An integrator builds machine-tending cells for small machine shops. It needs a small six-axis industrial arm that loads blanks, turns parts over and sets them down in fixtures. It buys 500 arms a year under a framework contract, and its own fitters service them on site with hand tools. The cells are indoors, with coolant splash and chips, so no cable may hang outside the arm.

The arm stands on an existing pedestal with four M10 threads, 128 mm apart fore and aft and 206 mm across, centred on the first axis. Two 6 mm pins stand 206 mm apart, 36 mm behind the rear threads. One plug-in cable leads to a cabinet that already holds six 200 V servo amplifiers and the stop circuit.

When power fails, the arm must hold its pose and still know its position. Whatever keeps the position must be renewable with the arm bolted down. Fitters must be able to set each axis back to zero on site.

The maker is a machine builder. Its deburring trough takes nothing longer than 300 mm, and it has little labour for hand finishing.

| Need | Target or limit |
|---|---|
| Payload | 7 kg, centred up to 120 mm beyond the tool face and 80 mm off its axis |
| Reach to wrist centre | 710 mm |
| Repeatability | ±0.03 mm |
| Travel, axes 1 to 6 | ±150, ±90, ±90, ±240, ±100, ±320° or more |
| Top speed | axes 1 to 3: 270°/s; 4 and 5: 400°/s; 6: 650°/s or more |
| Mass | 60 kg at most |
| Base footprint, plug off | 350 × 270 mm at most |
| Tool face | ISO 9409-1-50-4-M6 |
| Gripper signals at the forearm | ten, 24 V, 0.5 A |
| Protection | IP54 |
| Ends of travel, axes 1 to 3 | mechanical halt from full speed, load and reach |
| Internal cables | five years of two shifts |

# The design

**What the joints must hold**

The payload weighs 7 × 9.81 = 68.7 N. With the tool face 90 mm beyond the wrist centre, it lies up to √(210² + 80²) = 225 mm from that centre. At full stretch it hangs 710 + 225 = 935 mm from J2. That makes 64 N m. I estimate 82 N m more for the arm's own weight, so J2 holds about 146 N m. At J3 the payload makes 68.7 × 0.595 = 41 N m and the arm about 24, together 65 N m. J4 and J5 see 68.7 × 0.225 = 15.4 N m, and about 16 with the wrist's own parts. J6 sees 68.7 × 0.08 = 5.5 N m. The weight shares need checking on weighed links.

**Forked joints, with cables through the free side**

The upper arm is 340 mm long. The forearm is 370 mm long and lies 20 mm above J3, so the reach is 340 + √(370² + 20²) = 710.5 mm.

J2, J3 and J5 could each hang on one side of the link before. The harness would then have to pass through the gear. The size 32 hollow reducer has a 36 mm bore, and a motor on its axis would block even that. I fork the links instead. The reducer drives one side, and a hollow trunnion in a ball bearing carries the other. At J2 the trunnion's bore is 78 mm, which passes the harness with its plugs on. J1 and J4 have no free side, so they get hollow reducers with the motor beside them on a belt.

**Gears without backlash**

One arc minute of play at J1 would move the tool face 800 × 0.00029 = 0.23 mm, against ±0.03 mm allowed. That rules out ordinary planetary gears. I take strain wave units with crossed roller output bearings.

A drive gives the lesser of its reducer's rating and the motor's torque at 70% efficiency. J4 loses a sixth more in the seals of its hollow shaft:

| Axis | Motor, ratio | Needs, N m | Gives, rated / peak | Top speed |
|---|---|---|---|---|
| J1 | 750 W, 80 | acceleration only | 118 / 304 | 356°/s |
| J2 | 1000 W, 80 | 146 | 153 / 395 | 303°/s |
| J3 | 400 W, 80 | 65 | 71 / 178 | 379°/s |
| J4 | 150 W, 1.5 × 50 | 16 | 21 / 56 | 475°/s |
| J5 | 150 W, 80 | 16 | 24 / 51 | 475°/s |
| J6 | 100 W, 50 | 5.5 | 11 / 23 | 760°/s |

J1 turns about 10.4 kg m² at full stretch, by estimate. Its peak torque gives 304 / 10.4 = 29 rad/s², so it reaches top speed in about 0.2 s.

Output screws carry torque by friction, and pilots centre the links. J3 has the least margin: ten M5 screws at 8.3 kN on a 34 mm circle hold 10 × 8,300 × 0.15 × 0.017 = 212 N m, against a peak of 178.

**Where the motors go**

The J2 motor lies inside the barrel of the upper arm, on the axis. It starts 38 mm to one side of the midplane and is 128 mm long, so it ends 90 mm out on the other side. The trunnion ends at 90.5 mm. The 134 mm frame used at J1 is 80 mm square for 110 mm of its length, so its case would reach 72 mm out and hit the trunnion, which starts at 68. This motor is therefore a flat type built to order.

A J3 motor on its reducer's axis would reach about 205 mm from the midplane, where the cover ends at 122. I lay it across the upper arm, 195 mm down a belt. This also brings its 1.6 kg closer to J2. The J1 motor stands in a box behind the barrel, 112.5 mm from the axis, and keeps the base within its footprint limit.

**Cast links and their covers**

The six links are hollow, to hold drives and cables. Milled from solid, the base alone would start as a block of 279 × 238 × 210 mm, or 38 kg of aluminium. Die casting needs a steel tool for each link, and the undercut rooms for motors would need many slides; 500 a year does not carry that. I choose sand castings in A356 with cores, treated to T6 for the links. Walls are 4.5 to 8 mm in the main, with 1.5° draft, 3 to 5 mm inside fillets and 2.5 mm of stock on machined faces. Covers are cast too, as they carry on the links' curves.

Shoulder, upper arm and forearm are 309, 484 and 306 mm long, too long for the trough; so are the shoulder and upper arm covers, at 306 and 309 mm. A chamfer mill breaks their machined rims. The screw pockets of the shoulder and upper arm covers and the recesses in the fork's floor end on the cast surface, which varies too much for a fixed chamfer mill and would leave them to be scraped by hand. The mill that cuts them breaks these edges too, with a sprung deburring tool that follows that surface; this costs machine time. The drawings must call for all these breaks, as the model leaves them out.

Trunnions are turned from C45 with ground journals. Most rings and the J2 hub are turned from 6061-T6. Flat lids and motor plates are laser-cut steel. Cable drums and guides are moulded in PA6.

**Stopping a runaway axis**

At 356°/s J1 carries ½ × 10.4 × 6.22² = 200 J. A fixed block with ±150° of travel would leave about 21° for a buffer on each side. That is 6.4 cm³ of rubber, or 31 J/cm³. Instead, the shoulder's pin pushes a steel slider, whose foot runs in a groove below the pin's path. Each buffer there is 145° long and holds 44 cm³, so it takes 4.5 J/cm³. A motor still driving at its peak would add 304 × 60 / 78.5 = 232 J over the 60 mm stroke, so the buffers must be worked out for both. J1 can then travel ±170°.

J2 lands on two polyurethane pads in the floor of the fork. J3 has a steel pin between two short buffers. These hold the drives' peak torque, but not a full-speed run.

**Cables that wind instead of stretch**

One connector with 72 contacts brings motor power, brakes, encoder lines and the ten gripper signals. At J1 to J5 the harness crosses as a sleeved coil, tied on both sides of the joint. J1 and J4 have drums; J3, J4 and J5 also have nylon guides. The harness parts under one upper arm cover in three plug pairs of different families, so no plug fits another's mate.

Every motor has a brake that shuts without current, and an absolute encoder. A cell on a board in the base keeps the turn counts. It is reached through a 95 × 108 mm window behind the side plate.

**Keeping coolant out**

Covers lie on silicone gaskets; the flat lids and the side plate lie on foam. The foam is still EPDM, which swells in oily coolant, and must change to nitrile. J1, J2 and J4 have V-rings behind 1 mm running gaps. J3 and J5 are joined blind inside their forks, where a V-ring could not be seated by hand, so they have pressed-in shaft seals.

**Building and servicing it**

Assembly runs from the base up. Reducer pulleys and motor units are joined on the bench. In each fork the drive side is bolted first; the trunnion, with 0.4 mm of play in its pilot bore, then centres on its bearing before it is tightened. The J6 drive, both harnesses and the covers come last.

J2, J3 and J5 are zeroed by a pin through both links, J1 and J4 by a key in two notches, and J6 by a gauge. The pin holes lie under the bearing retainers. The cover comes off first, at J3 and J5 the cable guide too, and the retainer is then unscrewed and lifted under the coil. The J1 motor goes in from below, so changing it means unbolting the arm. At about 54 kg it must first hang from a hoist, by a 140 kg lifting eye, not in the model yet and to be packed with each arm, which goes into the M8 vent thread on top of the elbow, with the upper arm upright and the forearm level, or it tips as the bolts come out. That is more than hand tools, so the buyer has to say whether its fitters can bring a hoist to each site.

**Check against the brief**

- Payload: not shown yet. J2 needs 146 of 153 N m and J3 65 of 71, on estimated link weights. The links must be weighed and the catalogue ratings confirmed; if either axis falls short, its links must be lightened.
- Reach: met, 710.5 mm.
- Repeatability: to be tested.
- Travel: met. J1 ±170°, J2 −100 to +135°, J3 −120 to +153°, J4 ±270°, J5 ±120°, J6 ±360°. J2 passes +120° only with the forearm raised. A straight gripper plug limits J3 to −105°. Beyond −115 and +150° J3 needs J4 at zero, which the controller must interlock.
- Speed: met on paper, 303°/s at the slowest main axis; 475 and 760°/s at the wrist. All six motors then turn above 3000 rpm, where their rated torque ends, so their torque at top speed is to be confirmed.
- Mass: met, about 54 kg by my sum of the links and wire.
- Footprint: met, 312 × 238 mm with the connector housing.
- Pedestal and tool face: met, holes at 128 × 206 mm, pins 206 mm apart and 36 mm behind; four M6 on a 50 mm circle.
- Cabinet cable: one plug. The buyer must confirm that its amplifiers give 4.9 A and read the RS-485 encoders.
- Gripper signals: met, ten lines of 0.08 mm² for 24 V, 0.5 A.
- IP54: to be tested.
- Mechanical halt: J1 to be worked out with its motor still driving, then tested; J2 and J3 missed. At J3 the stroke takes about 10 J of an estimated 10 × (379 / 140)² = 73 J, so the controller must brake to 140°/s before the limits. Before release J2 needs thicker pads and J3 larger buffers, sized and tested for a full-speed run, in the room that opens if their travel is cut back towards the ±90° asked for. Backwards J2 has only 10° to give up, so whether a thick enough pad fits there must be checked first.
- Cable life: to be tested, and the weakest point. The bends in five years must first be set against the cables' rated flex life.
- Holding the pose: to be tested. J2's brake must hold about 146 / 80 = 1.8 N m.
- Position kept: by a 3.6 V cell, whose life must still be worked out from its capacity and the encoders' draw.
- Cell access: to be tested. The J1 cable drum hangs behind the window and leaves only its lowest 47 mm free for a hand. If that is too little, the cell must move to the side plate.
- Zeroing on site: met at J1, J4 and J6; to be tested at J2, J3 and J5, where retainer and coil must be held aside to reach the pin hole.
- Service with hand tools: missed at the J1 motor, which needs a hoist.
- No cable outside: met, from the base connector to the one on the forearm.

The made-to-order J2 motor and four reducer housings built to this arm's sizes tie the maker to their suppliers. Some inside corners of the base and upper arm are drawn sharp; the patternmaker fillets them to 3 mm. The model still lacks J2's thicker pads and J3's larger buffers, and it still has the full travel at both joints.

design.py (build123d, millimetres) builds the pieces and their assembly, and ends with product, the parts list, where each made piece names the folder of its shop programs. Its other words: bodies: what moves as one, the first standing still; joins: how the copies of a body hold; joints: a tree, each at 0 in the pose drawn; couples: gears, screws, belts and cables; order: each copy with the way it comes from, and how far; show: about six seconds of the product at work; stands: false if it is held, hung or bolted down; mounted: what a wall, door or bench holds; carries: the load of its use; yearly: how many are made in a year; spec: the ratings, loads, sizes and flows of such a product; drives: what moves each axis; tools: tool points with their payload; harnesses: wires and cables with their ends, holds and runs, cut to length. Part 1 of 5:

FILE: design.py
"""Six-axis industrial arm: 7 kg payload, 710 mm reach, all drives and cables inside."""

import math
from bisect import bisect
from collections import namedtuple
from functools import cache
from itertools import accumulate

from build123d import *


# An outline is a row of rounds (u, v, radius, flank), anticlockwise. The flank leads to the next
# round: straight if left off, else an arc of that radius, hollow if negative.
# A side ("-Y") is the way that a face looks; a level is measured outward along that side.


def ring(pcd, count, start=0, centre=(0, 0)):
    """Points of a bolt circle."""
    turns = [math.radians(start + 360 * k / count) for k in range(count)]
    return [(centre[0] + pcd / 2 * math.cos(t), centre[1] + pcd / 2 * math.sin(t)) for t in turns]


def corners(u0, v0, u1, v1):
    return [(u0, v0), (u1, v0), (u1, v1), (u0, v1)]


def oblong(u0, v0, u1, v1, r):
    """Outline of a rectangle with round corners."""
    return [(u, v, r) for u, v in corners(u0 + r, v0 + r, u1 - r, v1 - r)]


def centres(stage):
    """Distance between the pulleys of a belt stage."""
    step = (stage.driven - stage.driver) * stage.pitch / (2 * math.pi)
    straight = (stage.teeth - (stage.driver + stage.driven) / 2) * stage.pitch / 2
    return (straight + math.sqrt(straight**2 - 2 * step**2)) / 2


# ---- Axes
BASE_H = 210
J2_Z = 425  # straight above J1
UPPER_ARM = 340
ELBOW_OFFSET = 20
FOREARM = 370
FLANGE_X = 90
PAYLOAD = 7  # kg
J3_Z = J2_Z + UPPER_ARM
J4_Z = J3_Z + ELBOW_OFFSET
J3_POSE = 90  # from the stretched arm
# J2 passes 120 degrees only with the forearm raised; the controller keeps the wrist off the base and the floor.
# J3 passes -115 and 150 degrees only with J4 at zero, where the forearm lies square in the fork: the controller interlocks the two.
# With a straight plug on the user connector, J3 is limited to -105 degrees.
RANGES = {"J1": (-170, 170), "J2": (-100, 135), "J3": (-120 - J3_POSE, 153 - J3_POSE),
          "J4": (-270, 270), "J5": (-120, 120), "J6": (-360, 360)}

# ---- Shop sizes
STOCK = 2.5  # left on cast faces that are machined
DRAFT = 1.5  # upright walls lean for the sand mould
FILLET, WALL_FILLET = 3, 5  # inside corners of the castings: at bosses, and where a wall meets a deck or ledge
SLOPE = math.tan(math.radians(DRAFT))
LEAD_IN = 0.5
FIT, WIDE_FIT, CLOSE_FIT = 0.04, 0.12, 0.02  # off the diameter of a pilot, of one over 120 or in the anodised collar, and of one that centres a motor on its gear
PRESS = 0.02  # on the diameter of a ground bearing journal, and off that of a dowel's hole
GAP = 1  # between the machined faces of links that turn on each other
DRILL_POINT = 140
END_MILL_R, FACE_MILL_R = 10.5, 42  # corners of milled outlines
PITCH = {3: 0.5, 4: 0.7, 5: 0.8, 6: 1.0, 8: 1.25}
CLEAR = {3: 3.4, 4: 4.5, 5: 5.5, 6: 6.6, 8: 9, 10: 11}
COUNTERBORE = {3: 6.5, 4: 9, 5: 9.5, 6: 11}
COVER_SEAT, COVER_THREAD = {3: 6.5, 4: 8}, {3: 5.5, 4: 8.5}  # metal under the head of a cover screw, and depth of its thread
KEYS = {8: 3, 14: 5, 19: 6}  # DIN 6885, by shaft
WASHERS = {4: (9, 4.3, 0.8), 5: (10, 5.3, 1)}  # ISO 7089: outside, bore, thickness
HARD_WASHER_D, HARD_WASHER_BORE, HARD_WASHER_T = 9, 5.3, 1  # ISO 7092 M5, under the J3 output screws
# A pilot centres each link on its reducer, so the dowels only clock it: their heads are diamonds, FIT under the hole and relieved toward the pilot.
DOWELS = {4: 9, 5: 12, 6: 14}  # length by diameter; pressed into the link, they reach one diameter into the reducer's output
DOWEL_LAND, DOWEL_WAIST = 0.25, 0.6  # width of each land, and across the relief, in diameters
# Shank and head differ by a step, so every dowel is captive: an output dowel's head lies between the link and the floor of its hole,
# and a flange dowel's shank between the floor of its hole and the motor's plate.
DOWEL_STEP, DOWEL_END_ROOM = 1, 0.3
# Cap screws are class 12.9, zinc flake coated. All but the earth screws go in with medium thread locker, which also seals the threads that run through a wall.
# Those of the drives are tightened to 1.2, 3, 6 and 10 N m (M3 to M6): 200 MPa under a head, where A356-T6 bears 300.
# These are tightened further, on degreased faces: the output screws of J1 to 7.5, of J2 to 13, of J3 to 10 and of J5 to 2 N m, the hub screws to 3.6 N m.
GASKET_T, GASKET_SET, GASKET_BAND = 1, 0.8, 5  # 60 Shore A: free, squeezed by 2 N m on M4 or 0.9 N m on M3, width
FOAM_T, FOAM_SET, FOAM_BAND = 3, 2, 4  # under the flat lids, which clamp on metal: free, depth and width of the rebate
COVER_WALL = 3.5
PANEL_T, SHEET_T = 4, 2

# ---- Servo motors with brake and absolute encoder
# J2 has a flat type, built to order with trimmed corners and with sockets that look out through the trunnion. J1 has a stock frame with a short shaft.
Motor = namedtuple("Motor", "size length cap_d cap_l flange pilot pcd m shaft shaft_l key socket socket_r trim", defaults=(0,))
MOTOR_1000 = Motor(90, 128, 44, 36, 8, 80, 100, 6, 19, 35, 6, 92, 26, trim=112)
MOTOR_750 = Motor(80, 134, 44, 24, 8, 70, 90, 6, 19, 28, 6, 63, 40)
MOTOR_400 = Motor(60, 112, 44, 24, 7, 50, 70, 5, 14, 30, 5, 55, 30)
MOTOR_150 = Motor(40, 104, 36, 20, 4, 30, 46, 4, 8, 20, 3, 24, 20)
MOTOR_100 = Motor(40, 92, 36, 20, 4, 30, 46, 4, 8, 20, 3, 24, 20)
SOCKET_W, SOCKET_H, SOCKET_L, SOCKET_PITCH = 23, 8.5, 12, 11
POWER_MOUTH, ENCODER_MOUTH = (7.1, 10.1, 6), (4.4, 9, 3)

# ---- Strain wave reducers, greased for life, with lip seals on input and output; the flange stands on z = 0 and the output looks up
# J1 and J6 have catalogue sizes. The other four are catalogue gear sets in housings that their maker builds to these sizes
Gear = namedtuple("Gear", "size od flange pcd n first m body depth out_z out_d out_pcd out_n out_m pin_pcd shaft bore end sunk spigot", defaults=(0, 0))
GEAR_1 = Gear(32, 147, 11, 132, 12, 15, 5, 115, 32.5, 25, 97, 72, 12, 5, 72, 44, 36, 39.5)
GEAR_2 = Gear(32, 138, 12, 125, 12, 15, 5, 113, 0, 57, 84, 62, 12, 6, 44, 31, 19, 0, spigot=112)
GEAR_3 = Gear(25, 100, 9, 92, 12, 15, 4, 84, 4, 39, 66, 34, 10, 5, 56, 14, 0, 21)
GEAR_4 = Gear(20, 95, 8, 84, 12, 15, 3, 74, 25.5, 19, 62, 46, 8, 4, 46, 26, 21, 31.5, sunk=3.2)  # the V-ring lies over its screw heads
GEAR_5 = Gear(20, 86, 4, 78, 8, 0, 3, 70, 0, 26, 56, 28, 12, 3, 46, 8, 0, 9)  # the belt runs between its screw heads
GEAR_6 = Gear(17, 80, 12, 74, 6, 30, 3, 66, 0, 18.5, 59, 52, 8, 3, 52, 15, 8, 0)
BORE_CAPS = {"J2": 7, "J6": 4}  # height of the cap that shuts the output once the shaft screw is in
FLANGE_DOWELS = {"J2": (24, 8), "J6": (16, 5)}  # clock a drive with its sockets: length, depth in the link
Hollow = namedtuple("Hollow", "d pcd m")  # input end of a hollow reducer
INPUT_1, INPUT_4 = Hollow(54, 45, 4), Hollow(34, 27.5, 3)
PILOT_L, HUB_END = 3, 2
OUTPUT_PROUD = PILOT_L + GAP
V_RING_W, V_RING_H, V_RING_PRESS, V_RING_GRIP = 3.5, 8, 0.6, 2.4
SEAL_ROOM = 2 * V_RING_W + 1
# J3 and J5 are joined blind inside their forks: a shaft seal is pressed to a shoulder in the link, and the reducer's chamfer leads into its lip.
SHAFT_SEAL_W, SHAFT_SEAL_H, SHAFT_SEAL_SEAT, SHAFT_SEAL_ROOM = 5, 5, 5.5, 7

# ---- Belt stages, HTD 5M and 3M
Stage = namedtuple("Stage", "pitch width teeth driver driven")
BELT_1, BELT_3 = Stage(5, 15, 85, 40, 40), Stage(5, 9, 102, 24, 24)
BELT_4, BELT_5 = Stage(3, 9, 82, 32, 48), Stage(3, 6, 115, 25, 25)
Tooth = namedtuple("Tooth", "land back groove_r groove_depth tip_r")
HTD, GROOVE_FLANK = {5: Tooth(0.57, 1.15, 1.56, 2.16, 0.48), 3: Tooth(0.38, 0.8, 0.91, 1.28, 0.3)}, 14
PULLEY_PLAY, PULLEY_RIM = 0.6, 0.7
BELT_RISE = {"J1": 20, "J3": 23, "J4": 17, "J5": 17}  # from the motor flange to the middle of the belt

# ---- Support bearings on hollow trunnions; seat and cheek are the levels of the two links' faces
# The bearing lies gap above the seat; pad is the radius of the fork's machined inner faces; tie and zero are the angles of harness tie and mastering hole.
# The tie points into the bore by toe degrees. A coil under a hood winds round a hub of that height.
Trunnion = namedtuple("Trunnion", "d od width seat cheek gap pilot pcd m bore pad tie toe zero hub", defaults=(0,))
TRUNNION_2 = Trunnion(100, 125, 13, 71, 86, 4, 82, 91, 4, 78, 90, 270, 25, 270)
TRUNNION_3 = Trunnion(60, 78, 10, 68, 85, 9, 44, 52, 4, 40, 56, 0, -5, 15, hub=13)
TRUNNION_5 = Trunnion(50, 65, 7, 44, 54, 3, 36, 43, 3, 32, 51, 90, 2, 180, hub=6.5)
BEARING_FLOAT, BEARING_LAND, TRUNNION_LIP = 0.4, 2, 2.5
TRUNNION_PLAY = 0.4  # in its pilot bore: the bearing centres it on the reducer's axis before it is tightened
TIE_SEAT_R, TIE_SEAT_DEPTH = 9, 2
HUB_GAP = 70  # degrees: the way from the tie into the bore
RETAINER_W = 10

# ---- Mastering, in the pose as drawn
# J2, J3, J5: a pin through cheek and link, in a hole under the retainer. J1, J4: a key laid in two notches across the gap.
# J6: a gauge from the tool flange's pin hole to a hole in the neck of the wrist.
ZERO_PIN, ZERO_DEPTH, ZERO_KEY, ZERO_NOTCH, J1_ZERO, J6_ZERO_X = 4, 3.5, 6, 5, 60, 38

# ---- Hard stops of polyurethane, just beyond the controller's limits. They hold the drives' peak torque, and are renewed after a crash.
# J1 takes a run at full speed, load and reach: 200 J in 44 cm3, about 60 mm and 7 kN. Reducer flange and skirt overhang both edges of its buffers.
# At J3 the forearm meets the upper arm 3 to 4 degrees past the limits. That stroke takes about 10 J, so the controller brakes to 140 degrees a second before them.
Track = namedtuple("Track", "radius width depth buffer height")  # the groove in which two buffers lie, their length in degrees and their height
TRACK_1, TRACK_3, STOP_OVER = Track(78.5, 16, 18, 145, 14), Track(47.5, 13, 14, 12, 13.6), 0.5
J1_PIN_D, J1_PIN_L = 12, 36
# The J3 pin is rectangular and has a foot, which is let into the fork and screwed down. It passes free beside the bearing seat.
J3_PIN, J3_PIN_L, J3_PIN_PLAY = oblong(42.5, -8, 53.5, 8, 3), 30, 0.5
J3_FOOT, J3_FOOT_T, J3_FOOT_PLAY = oblong(42.5, -23, 57.5, 23, 4), 8, 0.05
J3_FOOT_SCREWS, J3_FOOT_SINK = [(50, -16), (50, 16)], 5.2
DOG_R, DOG_PROUD = 77, 10  # the J1 pin hangs above the reducer's flange
SLIDER_ARC, SLIDER_PLAY, SLIDER_HEAD, SLIDER_H = 18, 0.4, oblong(74.2, -6, 83.2, 6, 1.5), 39  # half its arc; it floats between the J1 buffers
PAD_L, PAD_W, PAD_H, PAD_ROUND = 22, 60, 21, 12  # J2: the back and the front of the arm land on the floor of the fork
PAD_SEAT, PAD_SCREWS = 7, [(-4, -20), (-4, 20)]
PADS = [((70, 0), -130, 0), ((-68, 0), -148, 180)]  # about J2: place, level of the seat, turn
PAD_RIBS = [(24, 134), (-113, 93)]  # inside the upper arm, where it lands

# ---- Base, about J1 on the floor
BARREL_R, BOX_X, BOX_Y, BOX_H, BOX_EDGE, BOX_BLEND = 92.5, 170, 92, 184, 9, 20
BASE_WALL, BASE_DECK, BASE_LEDGE, BOX_REAR_WALL = 8, 28, 20, 13
HAUNCH, HAUNCH_L = 6, 24  # the barrel's wall grows to half the deck
FOOT_T, LUG_X, LUG_Y, LUG_R, DATUM_X = 18, 64, 103, 16, -100
FOOT = [(LUG_X, -LUG_Y, LUG_R, -90), (97, -28, 8), (97, 28, 8, -90), (LUG_X, LUG_Y, LUG_R, -130),
        (-LUG_X, LUG_Y, LUG_R), (DATUM_X, LUG_Y, LUG_R - 1), (DATUM_X, -LUG_Y, LUG_R - 1), (-LUG_X, -LUG_Y, LUG_R, -130)]
FLOOR_BOLTS = corners(-LUG_X, -LUG_Y, LUG_X, LUG_Y)
FOOT_PAD = oblong(96, -24, 109, 24, 2)
DATUM_HOLES = [(DATUM_X, -LUG_Y), (DATUM_X, LUG_Y)]
BOTTOM_OPENING = [(0, 0, 73), (-148, 65, 8), (-148, -65, 8)]
BOTTOM_RECESS, BOTTOM_Z = [(0, 0, 86), (-151, 75, 11), (-151, -75, 11)], 7
BOTTOM_SCREWS = [(x, y) for x in (-140, -70, 0) for y in (-80, 80)] + [(80, 0)]
REAR_OPENING = oblong(-73, 26, 73, 160, 10)
REAR_PANEL = oblong(-87, 4, 87, 181, 7)
REAR_SCREWS = [(y, z) for y in (-80, 80) for z in (14, 66, 118, 170)]
HATCH, HATCH_Y, HATCH_FRAME = oblong(-74, 27, 53, 167, 9), 72, 9
HATCH_WINDOW = oblong(-58, 43, 37, 151, 12)
HATCH_SCREWS, HATCH_SEAT = corners(-64, 37, 43, 157), 6
INLET_AT, INLET_W, INLET_L, INLET_H, INLET_FLANGE = (-52, 85), 43, 93.5, 29, 4  # heavy-duty housing, EN 175301-801 size 16 B
INLET_CUTOUT, INLET_SCREWS = (35, 86), corners(-16, -51.5, 16, 51.5)
MOTOR_1_AT, MOTOR_1_Z, PLATE_T = (-centres(BELT_1), 0), 145, 6
PLATE_1, PLATE_1_SLOTS = oblong(-42, -58, 42, 58, 8), corners(-20, -48, 6, 48)
PLATE_1_SCREWS = [(MOTOR_1_AT[0] + u, v) for u, v in PLATE_1_SLOTS]
PULL_EYES = [(-34, -50), (-34, 50)]  # a spring balance draws the J1 belt tight through the rear opening
SLOT_TRAVEL = 6

# ---- Shoulder, about J2
SKIRT_Z = BASE_H + GAP - J2_Z
DECK_Z = BASE_H + GEAR_1.out_z - J2_Z  # lies on the J1 output
DECK_T, SKIRT_BORE, SHOULDER_WALL = 10, 168, 7
CHEEK_IN, CHEEK_OUT, CHEEK_R, SHOULDER_Y = 73, TRUNNION_2.cheek, 95, 124
FLOOR_Z = -128  # flat in the middle, falling to front and rear, low enough for the whole range of J2
SHOULDER_FLARE = [(92, SKIRT_Z - STOCK), (122, -100), (136, 100)]  # radius, height
SHOULDER_SIDE = [(0, 0, CHEEK_R, -300), (-72, -230, 24), (72, -230, 24, -360)]
FORK_FLOOR = [(-110, -153), (-54, FLOOR_Z), (80, FLOOR_Z), (100, -148)]
CHEEK_RELIEF = [(226, -98, 150)]  # lets the upper arm run 3 degrees into its front stop
ACCESS_D, FLOOR_PLATE_D, FLOOR_SCREWS = 84, 106, ring(98, 4, 45)
CHEEK_WINDOWS = {"-Y": oblong(-26, -168, 26, -138, 12), "+Y": oblong(-26, -176, 26, -138, 12)}
PLUG_AT, PLUG_Y = (63, -180), 70
SHOULDER_RIM = [(0, 0, CHEEK_R, -300), (-37, -106, 40), (-24, -200, 11), (24, -200, 11), (35, -102, 40, -360)]
SHOULDER_FACE = [(0, 0, 72, -320), (-20, -63, 36), (-6, -84, 22), (6, -84, 22), (22, -62, 36, -380)]
SHOULDER_EASE = (1.3, 1.0, 0.62, 0.62, 1.0)  # how late each round leaves the rim
SHOULDER_SCREWS = [(86, -3), (49, 71), (-49, 71), (-86, -3), (-67, -104), (31, -180), (66, -92)]
GEAR_2_Y, ADAPTER_T, GEAR_2_LEDGE, MOTOR_2_WINDOW = 48, 10, 14, 115
GEAR_2_BOSS = [(u, v, 76) for u, v in ((0, 0), (-80, -80), (80, -80), (80, 0))]  # runs into the wall of the upper arm
HUB_PILOT, HUB_D, HUB_FLANGE, HUB_CUP, HUB_T, HUB_SCREWS = 139, 154, 6, 130, 12, ring(147, 12, 15)

# ---- Upper arm, about J2
ARM_EDGE, ARM_FLAT, ARM_PAD_R, CROTCH_R = 9, 81, 85, 16
ARM_WALL, ARM_SIDE_WALL = 6, 8
ARM_CHANNEL, ARM_CHANNEL_WALL = [(33, 27, 14), (40, 46, 14)], 4  # takes the harness past the J2 motor
ARM_SIDE = [(0, 0, 89, -110), (-7, 165, 30), (-18, 192, 24), (-95, 153, 22, 600)]
ARM_SEAM = -10  # degrees from x: a crease across the front of the barrel
WAIST_Y, WAIST = 55, (62, 112, 128, 176)  # heights where it narrows, and widens again
FORK_IN, FORK_CREST, FORK_OUT, KIDNEY_Y = 70, 80, 104, 122
KIDNEY = [(0, UPPER_ARM, 63, 420), (-47, 172, 72, -330)]
KIDNEY_SCREWS = [(-52, 361), (17, 393), (53, 322), (27, 252), (14, 152), (-47, 108), (-106, 147), (-95, 263)]
POCKET_Y, SEAT_Y, COIL_PAD, GEAR_3_PAD = 77, 80, 176, 130
MOTOR_3_LEAN, MOTOR_3_WINDOW = 14, 85
MOTOR_3_MOUTH, MOTOR_3_MOUTH_DEPTH = oblong(-35, -32.5, 35, 32.5, 6.5), 14  # milled: flange and screw heads clear it by 1.8 at both ends of the slots
MOTOR_3_AT = ring(2 * centres(BELT_3), 1, 270 - MOTOR_3_LEAN, (0, UPPER_ARM))[0]
PLATE_3_SLOTS = [(27, -41), (48, -14), (48, 14), (27, 41)]
PLATE_3 = [(-24, -24, 6.5), *[(u, v, 11) for u, v in PLATE_3_SLOTS], (-24, 24, 6.5)]
# About J3: a hollow in the back of the trunk takes the user connector when the forearm is folded right back
ARM_HOLLOW, ARM_HOLLOW_Y = [(130, 64, 10), (215, 64, 10), (215, 106, 10), (166, 106, 10)], 24

# ---- Elbow, about J3; rows are x, lowest z, highest z, half width, fullness
ELBOW_ROWS = [(-64, -68, 83, 64, 3.6), (-30, -74, 85, 66, 3.8), (10, -79, 86, 66, 3.8), (50, -83, 86, 66, 3.6),
              (74, -79, 86, 66, 3.0), (98, -62, 85, 65, 2.3), (122, -42, 82, 62, 2.0)]
CAP_ROWS = [(-88, -44, 60, 42, 3.2), (-85, -54, 70, 51, 3.3), (-78, -62, 78, 59, 3.5), (-68, -67, 82, 63, 3.6), (-57, -69, 84, 65, 3.6)]
ELBOW_REAR, ELBOW_FRONT, ELBOW_WALL, ELBOW_PAD_R = 60, 119, 5, 57
CAP_RIM, CAP_SCREWS, CAP_SEAT = oblong(-66, -70, 66, 85, 38), corners(-43, -45, 43, 60), 9
CAP_JOINT = [(-27, -30, 36, 200), (27, -30, 36, 700), (27, 45, 36, 200), (-27, 45, 36, 700)]
EYE_AT, EYE_Z = (8, 0), 84
EYE_M, EYE_SEAT, EYE_THREAD = 8, 21, 13  # takes a DIN 580 lifting eye, 140 kg, above the centre of mass
GEAR_3_Y = SEAT_Y + GEAR_3.flange
ELBOW_WEB, ELBOW_SIDE_WALL, GEAR_4_LEDGE = 6, 10, 11
GEAR_4_X = ELBOW_FRONT + OUTPUT_PROUD - GEAR_4.out_z
MOTOR_4_X, MOTOR_4_Z, SMALL_PLATE_T = 53, ELBOW_OFFSET - centres(BELT_4), 4
PLATE_4_SLOTS = [(15, -32), (15, 32)]
PLATE_4 = [(-16, -17, 5), (12, -32, 6), (22, -32, 6, -48), (44, 41, 6), (12, 34, 7), (-16, 17, 5)]
PLATE_4_SCREWS = [(v, MOTOR_4_Z + u) for u, v in PLATE_4_SLOTS]

# ---- Forearm, on J4 above J3
FOREARM_REAR = ELBOW_FRONT + GAP
FOREARM_FLARE = [(FOREARM_REAR - STOCK, 62), (138, 68), (160, 81), (190, 90)]  # x, radius
TINE_IN, TINE_OUT, FOREARM_Y, FOREARM_WALL, COVER_STEP = 45.5, TRUNNION_5.cheek, 68, 6, 138
FOREARM_SIDE = [(FOREARM, 0, 56), (262, 23, 40), (120, 43, 20), (120, -43, 20), (262, -23, 40)]
FOREARM_RIM = [(FOREARM, 0, 56), (262, 23, 40), (184, 29, 34), (151, 33, 12), (151, -33, 12), (184, -29, 34), (262, -23, 40)]
FOREARM_SCREWS = [(146, 35), (207, 56), (279, 55), (342, 51), (406, 33), (406, -33), (342, -51), (279, -55), (191, -56), (148, -38)]
NOSE = [(268, -72), (290, -32), (290, 32), (268, 72)]
NOSE_HOLE = 56
J4_SEAT_X, MOTOR_5_LEDGE = 148, 8
FOREARM_WINDOW = [(158, -27, 11), (176, -32, 11), (257, -32, 11), (257, 32, 11), (176, 32, 11), (158, 27, 11)]
MOTOR_5_AT, MOTOR_5_Y, MOTOR_5_WINDOW, MOTOR_5_RECESS = (FOREARM - centres(BELT_5), 0), 42, 65, 98
PLATE_5 = [(-17, -17, 6), (0, -38, 9), (17, -17, 6), (17, 17, 6), (0, 38, 9), (-17, 17, 6)]
PLATE_5_SLOTS = [(0, -38), (0, 38)]
PLATE_5_SCREWS = [(MOTOR_5_AT[0] + u, v) for u, v in PLATE_5_SLOTS]
PULLEY_5_ROOM = 38  # milled in the left cover over each pulley
USER_X, USER_Z, USER_PLATE, USER_THREAD, USER_D, USER_H = 178, 62, 48, 16, 26, 20
USER_SCREWS, USER_HOLE = corners(-18, -18, 18, 18), 25

# ---- Wrist, about J5
WRIST_SIDE, WRIST_VENT_Z, VENT_D = [(0, 0, 52), (-20, 0, 40)], 50, 11
WRIST_FRONT, WRIST_NECK, WRIST_EDGE = 54, 86, 10
WRIST_WALL, WRIST_SIDE_WALL, WRIST_BORE, WRIST_WEB = 4.5, 6, 63, 4
WRIST_THROAT = [(17, 18, 5), (9, 27.5, 5), (-9, 27.5, 5), (-24, 10, 5),
                (-24, -10, 5), (-9, -27.5, 5), (9, -27.5, 5), (17, -18, 5)]  # behind the plate's seat; passes the J6 motor with its sockets
WRIST_ZERO_PAD = 1.5  # inside the side wall, behind the blind mastering hole
COLLAR_D, COLLAR_END, COLLAR_SEAT = 88, 84, 78
J6_PLATE_D, J6_PLATE_T, J6_PLATE_PILOT = 84, 5, 5
GEAR_6_X, J6_SEAT_X = WRIST_FRONT + J6_PLATE_T, WRIST_FRONT - J6_PLATE_PILOT - 1
FLANGE_T = FLANGE_X - GEAR_6_X - GEAR_6.out_z
FLANGE_D, TOOL_PCD, TOOL_M, TOOL_PILOT, TOOL_PILOT_DEPTH, TOOL_PIN = 63, 50, 6, 31.5, 6, 6  # ISO 9409-1-50-4-M6

# ---- Cable spools, brackets, earth screws and board
# A spool turns with the link beyond a hollow reducer: a collar on that link holds a tube, and the tube carries the drum on which the harness is coiled.
Spool = namedtuple("Spool", "d bore reach flange m holes drum guard length tie hand ribs", defaults=(0,))
SPOOL_1 = Spool(30, 26, 95, 58, 3, ring(50, 4, 45), 54, 120, 64, 270, 1)
SPOOL_4 = Spool(19, 16, 90, 54, GEAR_4.out_m, ring(GEAR_4.out_pcd, GEAR_4.out_n, 180 / GEAR_4.out_n), 40, 67, 114, 270, -1, ribs=12)
TUBE_FLANGE_T, TUBE_COLLAR_H, TUBE_COLLAR_WALL, TUBE_SCREW_Z, TUBE_PLAY = 3, 12, 6, 7.5, 0.2
DRUM_WALL, DRUM_HUB, DRUM_WINDOW, DRUM_TIE, DRUM_TIE_TURN, DRUM_RAMP, DRUM_DRAFT = 3, 14, 24, 11, 25, 5, 0.65
# On the J4 drum each turn lies between ribs and inside a fixed sleeve: it breathes from R25 to R31, and cannot cross the next.
RIB_PITCH, RIB_T = 11.5, 1.8
SLEEVE_BORE, SLEEVE_WALL, SLEEVE_L, SLEEVE_EARS = 72, 2, 114, ring(94, 4)[:3]
SLEEVE_MOUTH = [(-13, 104, 3), (6, 104, 3), (7, 120, 3), (-14, 120, 3)]
# At J3 and J5 the coil lies on machined faces under a hood; the harness enters it by a mouth between two points.
Guide = namedtuple("Guide", "rim height wall edge hub feet mouth")
GUIDE_3 = Guide([(0, 0, 47.5), (-15, -32, 47.5)], 27.8, 1.5, 4, 43, [(-67, -46), (13, -78)], [(-31, -76), (-12, -78)])
GUIDE_3_APRON = [(*GUIDE_3.feet[0], 10), (-50, -87, 6.5), (9, -87, 6.5), (*GUIDE_3.feet[1], 6.5), (20, -46, 6.5)]
GUIDE_5 = Guide([(0, 0, 42), (-40, 0, 42)], 8.8, 1.2, 2, 0, [(-44, 47), (-44, -47)], [(-90, -28), (-50, -31)])
GUIDE_DRAFT, GUIDE_FOOT_D, GUIDE_EAR_T, GUIDE_MOUTH, GUIDE_RECESS = 0.6, 7.5, 1.5, 14, 1.1
BRACKET_W, BRACKET_FOOT, TONGUE_W, BRACKET_HOLES = 26, 18, 10, [(-11, -7), (-11, 7)]
LONG_TONGUE, SHORT_TONGUE, TIE_BRIDGE = 60, 30, 15
BOARD_AT, BOARD_L, BOARD_W, BOARD_T, BOARD_CORNER, STANDOFF_H = (-6, -26), 92, 46, 1.6, 2, 20
BOARD_HOLES, CELL_AT, CELL_PEGS = corners(-41, -18, 41, 18), (-7, -10), [(10.4, 0), (27.4, 0)]
BASE_BRACKET = (-100, -55)
TIE_MOUNT_H, TIE_MOUNT_FLOOR = 3, 1.2
PLATE_TIES, J4_TIE_TOE = {"J1": (32, -50), "J4": (38, 40)}, 12
SHOULDER_TIE, ARM_TIES, FOREARM_TIE = ((30, -104), 55), [((-95, 188), 75), ((-2, 271), 26)], ((283, -30), 0)  # place, turn
BASE_EARTH, BASE_EARTH_X, SHOULDER_EARTH, ARM_EARTHS = (-66, 140), 158, (-22, -100), [(-24, 208), (-2, 228)]
ELBOW_EARTH, FOREARM_EARTH, WRIST_EARTH, WRIST_EARTH_X, WRIST_LUG_L = (47, 6), (277, 20), (0, 26), 24, 14
EARTH_WASHER, EARTH_LUG = 0.5, 0.8
SHOULDER_BRACKET = (0, -166)
FOREARM_BRACKET, FOREARM_PAD_Y = (169, -8), 45

# ---- Openings under the flat lids
OPENINGS = {"Bottom": BOTTOM_OPENING, "Rear": REAR_OPENING, "Side": HATCH_WINDOW, "Floor": [(0, 0, ACCESS_D / 2)], "User": [(USER_X, 0, USER_HOLE / 2)]}


# ======== Outlines and bodies

SIDES = {"+X": (1, 0, 0), "-X": (-1, 0, 0), "+Y": (0, 1, 0), "-Y": (0, -1, 0), "+Z": (0, 0, 1), "-Z": (0, 0, -1)}
UP = (Align.CENTER, Align.CENTER, Align.MIN)
DOWN = (Align.CENTER, Align.CENTER, Align.MAX)


def spot(side, at, level):
    """The point at a level of a side; at holds its two other coordinates."""
    place = list(at)
    place.insert("XYZ".index(side[1]), level if side[0] == "+" else -level)
    return Vector(*place)


def seat(side, at, level, x_dir=None):
    """A place on a face, with z looking out of it."""
    x_dir = x_dir or ((0, 1, 0) if side[1] == "X" else (1, 0, 0))
    return Plane(spot(side, at, level), x_dir, SIDES[side]).location


def seats(side, points, level):
    return [seat(side, at, level) for at in points]


def drawing_plane(side, level):
    """The plane on which the outlines of a side are drawn."""
    plane = {"X": Plane.YZ, "Y": Plane.XZ, "Z": Plane.XY}[side[1]]
    return Plane(spot(side, (0, 0), level), plane.x_dir, plane.z_dir)


def turned(points, angle, centre):
    """Points or rounds, turned about their origin and moved to a centre."""
    c, s = math.cos(math.radians(angle)), math.sin(math.radians(angle))
    return [(centre[0] + u * c - v * s, centre[1] + u * s + v * c, *rest) for u, v, *rest in points]


def grown(rounds, by):
    """An outline with straight flanks, moved outward."""
    return [(u, v, r + by) for u, v, r in rounds]


def flank_normals(a, b):
    """The outward directions in which the flank from round a to round b touches them."""
    span = Vector(*b[:2]) - Vector(*a[:2])
    along, flank = span.normalized(), a[3] if len(a) > 3 else 0
    out = Vector(along.Y, -along.X)
    if not flank:
        lean = (a[2] - b[2]) / span.length
        return [along * lean + out * math.sqrt(1 - lean**2)] * 2
    to_a, to_b = flank - a[2], flank - b[2]
    run = (to_a**2 - to_b**2 + span.length**2) / (2 * span.length)
    centre = along * run - out * math.copysign(math.sqrt(to_a**2 - run**2), flank)
    return [centre / -to_a, (span - centre) / to_b]


def outline(rounds, inset=0):
    """The face inside an outline, drawn in by inset."""
    if len(rounds) == 1:
        return Face(Wire.make_circle(rounds[0][2] - inset, Plane((*rounds[0][:2], 0))))
    pairs = list(zip(rounds, rounds[1:] + rounds[:1]))
    normals, edges = [flank_normals(a, b) for a, b in pairs], []
    for k, (a, b) in enumerate(pairs):
        coming, (leaving, arriving) = normals[k - 1][1], normals[k]
        start, corner = (Vector(*a[:2]) + n * (a[2] - inset) for n in (coming, leaving))
        end = Vector(*b[:2]) + arriving * (b[2] - inset)
        edges.append(Edge.make_tangent_arc(start, (-coming.Y, coming.X), corner))
        edges.append(Edge.make_tangent_arc(corner, (-leaving.Y, leaving.X), end) if len(a) > 3 else Edge.make_line(corner, end))
    return Face(Wire(edges))


def prism(rounds, side, start, end, inset=0, draft=0, edge=0):
    """An outline drawn from one level of a side to another; it narrows by draft, and edge rounds its far end."""
    way = Vector(SIDES[side]) * math.copysign(1, end - start)
    face = drawing_plane(side, start) * outline(rounds, inset)
    with BuildPart() as body:
        extrude(face if face.normal_at().dot(way) > 0 else -face, abs(end - start), taper=draft)
        if edge:
            fillet(body.faces().sort_by(Axis((0, 0, 0), way))[-1].edges(), edge)
    return body.part


def rod(d, side, start, end, at=(0, 0), draft=0):
    """A round body from one level of a side to another."""
    plane = Plane(spot(side, at, start), z_dir=Vector(SIDES[side]) * (end - start))
    length = abs(end - start)
    if draft:
        return Solid.make_cone(d / 2, d / 2 - length * math.tan(math.radians(draft)), length, plane)
    return Solid.make_cylinder(d / 2, length, plane)


def boss(d, side, start, end, at=(0, 0), draft=0, edge=FILLET):
    """A rod whose far end is rounded."""
    return prism([(*at, d / 2)], side, start, end, 0, draft, edge)


def creases(body, hollow=False):
    """The sharp outer edges of a body, or its sharp inner ones."""
    first, found = {}, []
    for face in body.faces():
        for edge in face.edges():
            normal = face.normal_at(edge @ 0.5)
            turn = normal.cross(first.setdefault(edge, normal)).dot(edge % 0.5)
            if (-turn if hollow else turn) > 0.1:
                found.append(edge)
    return ShapeList(found)


def rounded(body, radius=FILLET):
    """A core without sharp outer edges."""
    return body.fillet(radius, creases(body))


def blend(builder, bodies, mode=Mode.SUBTRACT, radius=FILLET):
    """Cuts bodies from a core, or adds them to a pattern, and rounds the inside corner that this leaves in the casting."""
    add(bodies, mode=mode)
    seam = Compound(builder.edges(Select.NEW))
    fillet([edge for edge in creases(builder.part, mode == Mode.ADD) if seam.distance_to(edge @ 0.5) < 0.01], radius)


def spun(profile):
    """A body of revolution about z from (radius, z) corners."""
    with BuildPart() as body:
        with BuildSketch(Plane.XZ):
            Polygon(*profile, align=None)
        revolve(axis=Axis.Z)
    return body.part


def arc_slot(radius, width, first, last):
    """A slot along a circle, with the middles of its round ends at two angles."""
    with BuildSketch() as slot:
        SlotArc(Edge.make_three_point_arc(*[ring(2 * radius, 1, turn)[0] for turn in (first, (first + last) / 2, last)]), width)
    return slot.face()


def eased(profile):
    """A (radius, z) profile in which each corner with a third number is chamfered by it."""
    points = []
    for k, (r, z, *size) in enumerate(profile):
        for near in (profile[k - 1], profile[(k + 1) % len(profile)]) if size else ():
            step = size[0] / math.dist(near[:2], (r, z))
            points.append((r + (near[0] - r) * step, z + (near[1] - z) * step))
        if not size:
            points.append((r, z))
    return points


def section(x, z0, z1, half, fullness):
    """A full, rounded outline across x whose halves lean in from the parting at y = 0."""
    mid, high, edges = (z0 + z1) / 2, (z1 - z0) / 2, []
    for wide in (half, -half):
        lean, fine = SLOPE * half, []
        for k in range(401):
            t = k * math.pi / 400
            rise = abs(math.sin(t)) ** (2 / fullness) if 0 < k < 400 else 0
            fine.append(Vector(x, wide * rise, mid + (high - lean * rise) * math.copysign(abs(math.cos(t)) ** (2 / fullness), math.cos(t))))
        run = [0, *accumulate((b - a).length for a, b in zip(fine, fine[1:]))]
        stations = [(bisect(run, run[-1] * k / 12) - 1, run[-1] * k / 12) for k in range(1, 12)]
        points = [fine[i] + (fine[i + 1] - fine[i]) * ((s - run[i]) / (run[i + 1] - run[i])) for i, s in stations]
        ways = [Vector(0, way * wide, -lean).normalized() * (run[-1] / 12) for way in (1, -1)]
        edges.append(Edge.make_spline([fine[0], *points, fine[-1]], ways, parameters=list(range(13)), scale=False))
    return Wire(edges)


def flowing(rows, wall=0):
    """A smooth body along x through rows, or the room inside its wall."""
    return Solid.make_loft([section(x, z0 + wall, z1 - wall, half - wall, n) for x, z0, z1, half, n in rows])


# ======== Machined features: each is cut from a side, from level top down to level floor

Cut = namedtuple("Cut", "kind name side top floor size at extra")


def facing(name, side, floor, rounds, band=None, height=STOCK + 1):
    """A flat floor inside an outline; band is how far in from the outline there is metal."""
    return Cut("face", name, side, floor + height, floor, band, rounds, None)


def bore(name, side, top, floor, d, at=(0, 0), cored=None, fit=True):
    """A round seat with a lead-in; cored is the diameter that is open before it is cut."""
    return Cut("bore" if fit else "recess", name, side, top, floor, d, [at], d - 2 * STOCK if cored is None else cored)


def drilled(name, side, top, floor, d, points):
    return Cut("drill", name, side, top, floor, d, points, None)


def sunk(name, side, top, floor, d, points):
    return Cut("sink", name, side, top, floor, d, points, None)


def rebate(lid, side, level):
    """The step round an opening in which a foam gasket lies."""
    return facing("gasket rebate", side, level - FOAM_SET, [(u, v, r + FOAM_BAND) for u, v, r in OPENINGS[lid]], FOAM_BAND + 1, FOAM_SET + STOCK)


def tapped(name, side, top, depth, m, points, run_out=3):
    return Cut("tap", name, side, top, top - depth, m, points, (m - PITCH[m], run_out * PITCH[m]))


def tapped_through(name, side, top, wall, m, points):
    return tapped(name, side, top, wall + 2.5 * PITCH[m], m, points)


def reamed(name, side, top, depth, d, points):
    return Cut("ream", name, side, top, top - depth, d, points, (round(d) - 0.2, 1))


def countersunk(name, side, top, m, points):
    return Cut("cone", name, side, top, top - 1.15 * m, 2.3 * m, points, None)


def groove(name, side, top, track, angles):
    return Cut("groove", name, side, top, top - track.depth, track.width, None, (track.radius, track.width, *angles))


def zero_notch(side, level, radius, angle, centre=(0, 0)):
    """Half of the keyway that lies across a joint at its zero."""
    slot = turned([(radius - 1, 0, ZERO_KEY / 2), (radius + 6, 0, ZERO_KEY / 2)], angle, centre)
    return facing("mastering notch", side, level - ZERO_NOTCH, slot, height=ZERO_NOTCH + 1)


def removed(cut):
    """The bodies that a feature takes away."""
    if cut.kind == "face":
        return [prism(cut.at, cut.side, cut.floor, cut.top)]
    r, depth = cut.size / 2, cut.top - cut.floor
    if cut.kind == "groove":
        return [Solid.extrude(drawing_plane(cut.side, cut.floor) * arc_slot(*cut.extra), Vector(SIDES[cut.side]) * depth)]
    point = 1 / math.tan(math.radians(DRILL_POINT / 2))
    wall = {"bore": [(r + LEAD_IN, 0), (r, -LEAD_IN), (r, -depth)], "cone": [(r, 0)]}.get(cut.kind, [(r, 0), (r, -depth)])
    if cut.kind in ("tap", "ream"):
        core, end = cut.extra[0] / 2, depth + cut.extra[1]
        wall += [(core, -depth), (core, -end), (0, -end - core * point)]
    else:
        wall += [(0, -depth - (r * point if cut.kind == "drill" else 0))]
    tool = spun([(0, 0), *wall])
    return [place * tool for place in seats(cut.side, cut.at, cut.top)]


def machine(cuts):
    """Cuts features into the part that is being built."""
    for cut in cuts:
        add(removed(cut), mode=Mode.SUBTRACT, clean=False)


STOP_3_AT = 270
STOP_3_ROOM = math.degrees(math.asin(sum(J3_PIN[-1][1:]) / TRACK_3.radius)) + STOP_OVER
BUFFER_FACES = {"J1": (180 - SLIDER_ARC, 180 + SLIDER_ARC),
                "J3": (STOP_3_AT + RANGES["J3"][0] - STOP_3_ROOM, STOP_3_AT + RANGES["J3"][1] + STOP_3_ROOM)}


def stop_track(joint, side, level, track):
    """The groove that ends behind the two buffers of a joint."""
    first, last = BUFFER_FACES[joint]
    return groove(f"{joint} stop track", side, level, track, (first - track.buffer, last + track.buffer))


def flange_ring(gear, centre=(0, 0)):
    return ring(gear.pcd, gear.n, gear.first, centre)


def flange_pin(gear):
    return [(gear.pcd / 2, 0)]


def output_ring(gear):
    return ring(gear.out_pcd, gear.out_n, 180 / gear.out_n)


def output_pins(gear):
    """Two dowels between the output screws; they are not opposite, so the link fits one way only."""
    return [ring(gear.pin_pcd, gear.out_n)[k] for k in (0, gear.out_n // 4)]


def dowel_d(gear):
    return max(gear.out_m, min(DOWELS))


def dowel_seat(gear):
    """The hole for an output dowel's shank."""
    return dowel_d(gear) - DOWEL_STEP - PRESS


def dowel_shank(gear):
    """How deep an output dowel sits in its link."""
    return DOWELS[dowel_d(gear)] - dowel_d(gear)


def retainer_ring(trunnion, centre=(0, 0)):
    return ring(trunnion.od + RETAINER_W, 4, 45, centre)


def trunnion_ring(trunnion):
    """Seven places: the harness tie, then six screws, so that the trunnion fits one way only."""
    return ring(trunnion.pcd, 7, trunnion.tie)


def zero_hole(trunnion, centre=(0, 0)):
    return ring(trunnion.od + RETAINER_W, 1, trunnion.zero, centre)


def fork_pads(trunnion, raw, at=(0, 0)):
    """Stock on both inner faces of a fork; what is left of its sloping rim leads the link in."""
    return [rod(2 * trunnion.pad, side, raw, trunnion.seat + GAP - STOCK, at, 60) for side in ("-Y", "+Y")]


def bearing_seat(trunnion, at=(0, 0)):
    """Bore, shoulder and retainer threads for a support bearing in a cheek, and both inner faces of its fork, cut through the bores."""
    shoulder, land, inner = trunnion.seat + trunnion.gap - BEARING_FLOAT, trunnion.od - 2 * BEARING_LAND, trunnion.seat + GAP
    return [bore("land of the bearing shoulder", "-Y", trunnion.cheek, trunnion.seat - STOCK, land, at, fit=False),
            bore("support bearing seat", "-Y", trunnion.cheek, shoulder, trunnion.od, at, land),
            *[Cut("back", "inner face of the fork", side, inner, inner - STOCK - 1, 2 * trunnion.pad + 2, [at], land) for side in ("-Y", "+Y")],
            tapped("retainer screws", "-Y", trunnion.cheek, 10, 3, retainer_ring(trunnion, at)),
            reamed("mastering hole", "-Y", trunnion.cheek, trunnion.cheek - trunnion.seat, ZERO_PIN, zero_hole(trunnion, at))]


def bearing_core(trunnion, at=(0, 0)):
    return rod(trunnion.od - 2 * (BEARING_LAND + STOCK), "-Y", trunnion.seat - STOCK, trunnion.cheek + 2 * STOCK, at)


def shaft_seal_seat(gear, trunnion):
    return bore("seal seat", "+Y", trunnion.seat, trunnion.seat - SHAFT_SEAL_SEAT, gear.body + 2 * SHAFT_SEAL_W, cored=gear.body + SHAFT_SEAL_ROOM)


def trunnion_seat(trunnion, wall):
    """Pilot bore, threads and mastering hole in the side of a link."""
    return [bore("trunnion pilot", "-Y", trunnion.seat, trunnion.seat - wall - 1, trunnion.pilot),
            tapped_through("trunnion screws", "-Y", trunnion.seat, wall, trunnion.m, trunnion_ring(trunnion)[1:]),
            reamed("mastering hole", "-Y", trunnion.seat, ZERO_DEPTH, ZERO_PIN, zero_hole(trunnion))]


# ======== Base


def base_box(inset=0):
    """The box behind the barrel, or the room inside it."""
    low = BASE_LEDGE if inset else -STOCK
    half_low, half_top = (BOX_Y - inset - z * SLOPE for z in (low, BOX_H - inset))
    with BuildPart() as box:
        with BuildSketch(Plane.YZ) as end:
            Polygon((-half_low, low), (half_low, low), (half_top, BOX_H - inset), (-half_top, BOX_H - inset), align=None)
            fillet(end.vertices().group_by(Axis.Y)[-1], BOX_EDGE)
        extrude(amount=-(BOX_X - BOX_REAR_WALL if inset else BOX_X + STOCK))
    return box.part


def barrel_radius(z, inset):
    return BARREL_R - inset + (BASE_H - z) * SLOPE


@cache
def base_wall(inset=0):
    """Barrel and rear box, drawn in by inset."""
    return base_box(inset) + rod(2 * barrel_radius(-STOCK, inset), "+Z", -STOCK, BASE_H + STOCK, draft=DRAFT)


@cache
def base_skin():
    with BuildPart() as skin:
        add(base_wall())
        fillet(creases(skin.part, hollow=True), BOX_BLEND)
        blend(skin, prism(FOOT, "+Z", -STOCK, FOOT_T, draft=DRAFT, edge=2), Mode.ADD)
        add(prism(FOOT_PAD, "+Z", -STOCK, FOOT_T - 2.5, draft=DRAFT))
    return skin.part


@cache
def base_room():
    deck = BASE_H - BASE_DECK
    wall = [(barrel_radius(z, BASE_WALL + more), z) for z, more in ((BASE_LEDGE, 0), (deck - HAUNCH_L, 0), (deck, HAUNCH))]
    frame = prism(oblong(HATCH[0][0] - HATCH[0][2], -BASE_H, BOX_X, 2 * BASE_H, 1), "-Y", HATCH_Y - HATCH_FRAME, LUG_Y, -BASE_WALL)
    with BuildPart() as room:
        add([rounded(core - frame, WALL_FILLET) for core in (base_box(BASE_WALL), spun([(0, BASE_LEDGE), *wall, (0, deck)]))])
        blend(room, [rod(14, "+Z", MOTOR_1_Z + PLATE_T - STOCK, BOX_H, at, -5) for at in PLATE_1_SCREWS])
        add(prism(REAR_OPENING, "-X", BOX_X - BOX_REAR_WALL, BOX_X + 2 * STOCK))
        add(prism([(*BASE_EARTH, 6), (-BOX_Y, BASE_EARTH[1], 6)], "-X", BASE_EARTH_X - 14, BASE_EARTH_X + STOCK), mode=Mode.SUBTRACT)
        add(prism(BOTTOM_OPENING, "+Z", -2 * STOCK, BASE_LEDGE + FILLET, edge=FILLET))
        add(prism(HATCH_WINDOW, "-Y", HATCH_Y - HATCH_FRAME, HATCH_Y + STOCK))
        add(prism(HATCH, "-Y", LUG_Y, HATCH_Y + STOCK, inset=STOCK, edge=FILLET))
        add(rod(GEAR_1.body - 2 * STOCK, "+Z", deck, BASE_H + 2 * STOCK))
    return room.part

BASE_CUTS = [
    facing("mounting face", "-Z", 0, oblong(-BOX_X - 25, -140, 130, 140, FACE_MILL_R)),
    facing("cover recess", "-Z", -BOTTOM_Z, BOTTOM_RECESS, 16, BOTTOM_Z),
    rebate("Bottom", "-Z", -BOTTOM_Z),
    *[facing("motor plate boss", "-Z", -MOTOR_1_Z - PLATE_T, [(*at, 8.5)]) for at in PLATE_1_SCREWS],
    drilled("floor bolts", "-Z", STOCK, -FOOT_T - 1, CLEAR[10], FLOOR_BOLTS),
    reamed("datum holes", "-Z", STOCK, STOCK + FOOT_T + 1, 6, DATUM_HOLES),
    tapped("cover screws", "-Z", -BOTTOM_Z, COVER_THREAD[4], 4, BOTTOM_SCREWS),
    tapped("motor plate screws", "-Z", -MOTOR_1_Z - PLATE_T, 12, 5, PLATE_1_SCREWS),
    facing("reducer face", "+Z", BASE_H, [(0, 0, BARREL_R + 5)], 45),
    bore("reducer seat", "+Z", BASE_H, BASE_H - BASE_DECK - 1, GEAR_1.body),
    tapped("reducer screws", "+Z", BASE_H, 11, GEAR_1.m, flange_ring(GEAR_1), run_out=23),
    stop_track("J1", "+Z", BASE_H, TRACK_1),
    zero_notch("+Z", BASE_H, BARREL_R, J1_ZERO),
    facing("panel face", "-X", BOX_X, oblong(-115, -20, 115, BOX_H + 20, FACE_MILL_R), 70),
    rebate("Rear", "-X", BOX_X),
    tapped("panel screws", "-X", BOX_X, COVER_THREAD[4], 4, REAR_SCREWS),
    facing("earth lug", "-X", BASE_EARTH_X, [(*BASE_EARTH, 7)]),
    tapped("earth screw", "-X", BASE_EARTH_X, COVER_THREAD[4], 4, [BASE_EARTH]),
    facing("side plate recess", "-Y", HATCH_Y, HATCH, 24, 26),
    rebate("Side", "-Y", HATCH_Y),
    tapped_through("side plate screws", "-Y", HATCH_Y, HATCH_FRAME, 4, HATCH_SCREWS),
]


def make_base():
    with BuildPart() as base:
        add(base_skin())
        add(base_room(), mode=Mode.SUBTRACT)
        machine(BASE_CUTS)
    return base.part


# ======== Covers: the skin and the room inside it as cast, and what is machined

Cover = namedtuple("Cover", "skin room cuts")


def cover_cuts(side, rim, level, top, m, screws, screw_seat, band=28, notch=10):
    """A cover's flat rim, its screw holes and their pockets; a pocket that lies nearer to the rim than notch opens to it."""
    inner, edge = {"+": "-", "-": "+"}[side[0]] + side[1], outline(rim).outer_wire()
    cuts = [facing("rim", inner, -level, [(u, v, r + 4, *(f + 4 for f in flank)) for u, v, r, *flank in rim], band),
            drilled("screw holes", inner, -level, -level - screw_seat - 0.5, CLEAR[m], screws)]
    for at in screws:
        out = edge.closest_points(Vertex(*at, 0))[0] - Vector(at)
        if round(out.length, 1) < notch:
            mouth = Vector(at) + out * 1.1
            cuts.append(facing("screw pocket", side, level + screw_seat, [(*at, COUNTERBORE[m] / 2), (mouth.X, mouth.Y, COUNTERBORE[m] / 2)],
                               height=top - level - screw_seat))
        else:
            cuts.append(sunk("screw pocket", side, top, level + screw_seat, COUNTERBORE[m], [at]))
    return cuts


def with_bosses(room, side, level, m, screws):
    """The room in a cover, less a boss under each screw."""
    with BuildPart() as inside:
        add(room)
        add([rod(COUNTERBORE[m] + 5, side, level - 2 * STOCK, level + 45, at, -2) for at in screws], mode=Mode.SUBTRACT)
    return inside.solids().sort_by(SortBy.VOLUME)[-1]


def make_cover(cover):
    with BuildPart() as piece:
        add(cover.skin)
        add(cover.room, mode=Mode.SUBTRACT)
        machine(cover.cuts)
    return piece.part


def side_plate():
    skin = prism(HATCH, "-Y", HATCH_Y - STOCK, LUG_Y, inset=GAP, draft=DRAFT) & base_skin()
    room = prism(HATCH_WINDOW, "-Y", HATCH_Y - 2 * STOCK, LUG_Y, draft=3) & base_wall(6)
    return Cover(skin, room, cover_cuts("-Y", HATCH, HATCH_Y, BOX_Y, 4, HATCH_SCREWS, HATCH_SEAT))


def make_side_plate():
    return make_cover(side_plate())


# ======== Shoulder


def shoulder_flare(inset=0):
    """The cone that grows out of the barrel."""
    arc = [(r - inset, z) for r, z in SHOULDER_FLARE]
    with BuildPart() as flare:
        with BuildSketch(Plane.YZ):
            with BuildLine():
                ThreePointArc(*arc)
                Polyline(arc[-1], (0, arc[-1][1]), (0, arc[0][1]), arc[0])
            make_face()
        revolve(axis=Axis.Z)
    return flare.part


def fork_slot(drop=0, half=CHEEK_IN, edge=8):
    """The room between the shoulder's cheeks."""
    floor = [(x, z - drop) for x, z in FORK_FLOOR]
    with BuildPart() as slot:
        with BuildSketch(Plane.XZ) as side:
            Polygon(*floor, (floor[-1][0], 110), (floor[0][0], 110), align=None)
            fillet([v for v in side.vertices() if abs(v.Y - FLOOR_Z + drop) < 0.1], 16)
        extrude(amount=half, both=True)
        if edge:
            fillet([e for e in slot.edges() if abs(e.center().Y) > half - 0.1 and e.center().Z < FLOOR_Z + 1], edge)
    return slot.part


@cache
def shoulder_skin():
    with BuildPart() as skin:
        add([prism(SHOULDER_SIDE, side, 0, CHEEK_OUT + STOCK, -CHEEK_OUT * SLOPE, DRAFT) for side in ("-Y", "+Y")])
        add(shoulder_flare(), mode=Mode.INTERSECT)
        add(fork_slot(), mode=Mode.SUBTRACT)
        add([prism(CHEEK_RELIEF, side, CHEEK_OUT + 2 * STOCK, FORK_IN - 4, draft=DRAFT) for side in ("-Y", "+Y")], mode=Mode.SUBTRACT)
        add(fork_pads(TRUNNION_2, CHEEK_IN))
    return skin.part


def pad_seat(at, turn):
    """The pocket of a stop pad, open to the outside."""
    return turned(oblong(-PAD_L / 2, -PAD_W / 2 - 0.2, PAD_L, PAD_W / 2 + 0.2, 6.5), turn, at)


@cache
def shoulder_room():
    with BuildPart() as room:
        add(prism(oblong(-70, 1 - CHEEK_IN, 72, CHEEK_IN - 1, 20), "+Z", DECK_Z + DECK_T + 1.5, FLOOR_Z))
        add(fork_slot(SHOULDER_WALL + SHEET_T, CHEEK_OUT, 0), mode=Mode.SUBTRACT)
        fillet(creases(room.part), WALL_FILLET)
        blend(room, boss(20, "-Y", CHEEK_OUT, PLUG_Y - 18, PLUG_AT, edge=WALL_FILLET))
        for at, level, turn in PADS:
            blend(room, prism(pad_seat(at, turn), "+Z", FLOOR_Z, level - 10, inset=-4, edge=WALL_FILLET))
        blend(room, rod(2 * J1_PIN_D + 2, "+Z", DECK_Z, FLOOR_Z, (DOG_R, 0)))
        add([prism(window, side, 0, CHEEK_OUT + 2 * STOCK) for side, window in CHEEK_WINDOWS.items()])
        add(rod(ACCESS_D, "+Z", FLOOR_Z - 20, FLOOR_Z + STOCK))
        add(rod(SPOOL_1.d - 2 * STOCK, "+Z", SKIRT_Z, DECK_Z + DECK_T + 2))
        add(boss(SKIRT_BORE - 2 * STOCK, "+Z", SKIRT_Z - 2 * STOCK, DECK_Z - PILOT_L - STOCK))
        add(rod(HUB_PILOT - 2 * STOCK, "+Y", TRUNNION_2.seat - STOCK, CHEEK_OUT + 2 * STOCK))
        add(bearing_core(TRUNNION_2))
    return room.part


CHEEK_FACE = oblong(-120, SKIRT_Z - 25, 120, 120, FACE_MILL_R)
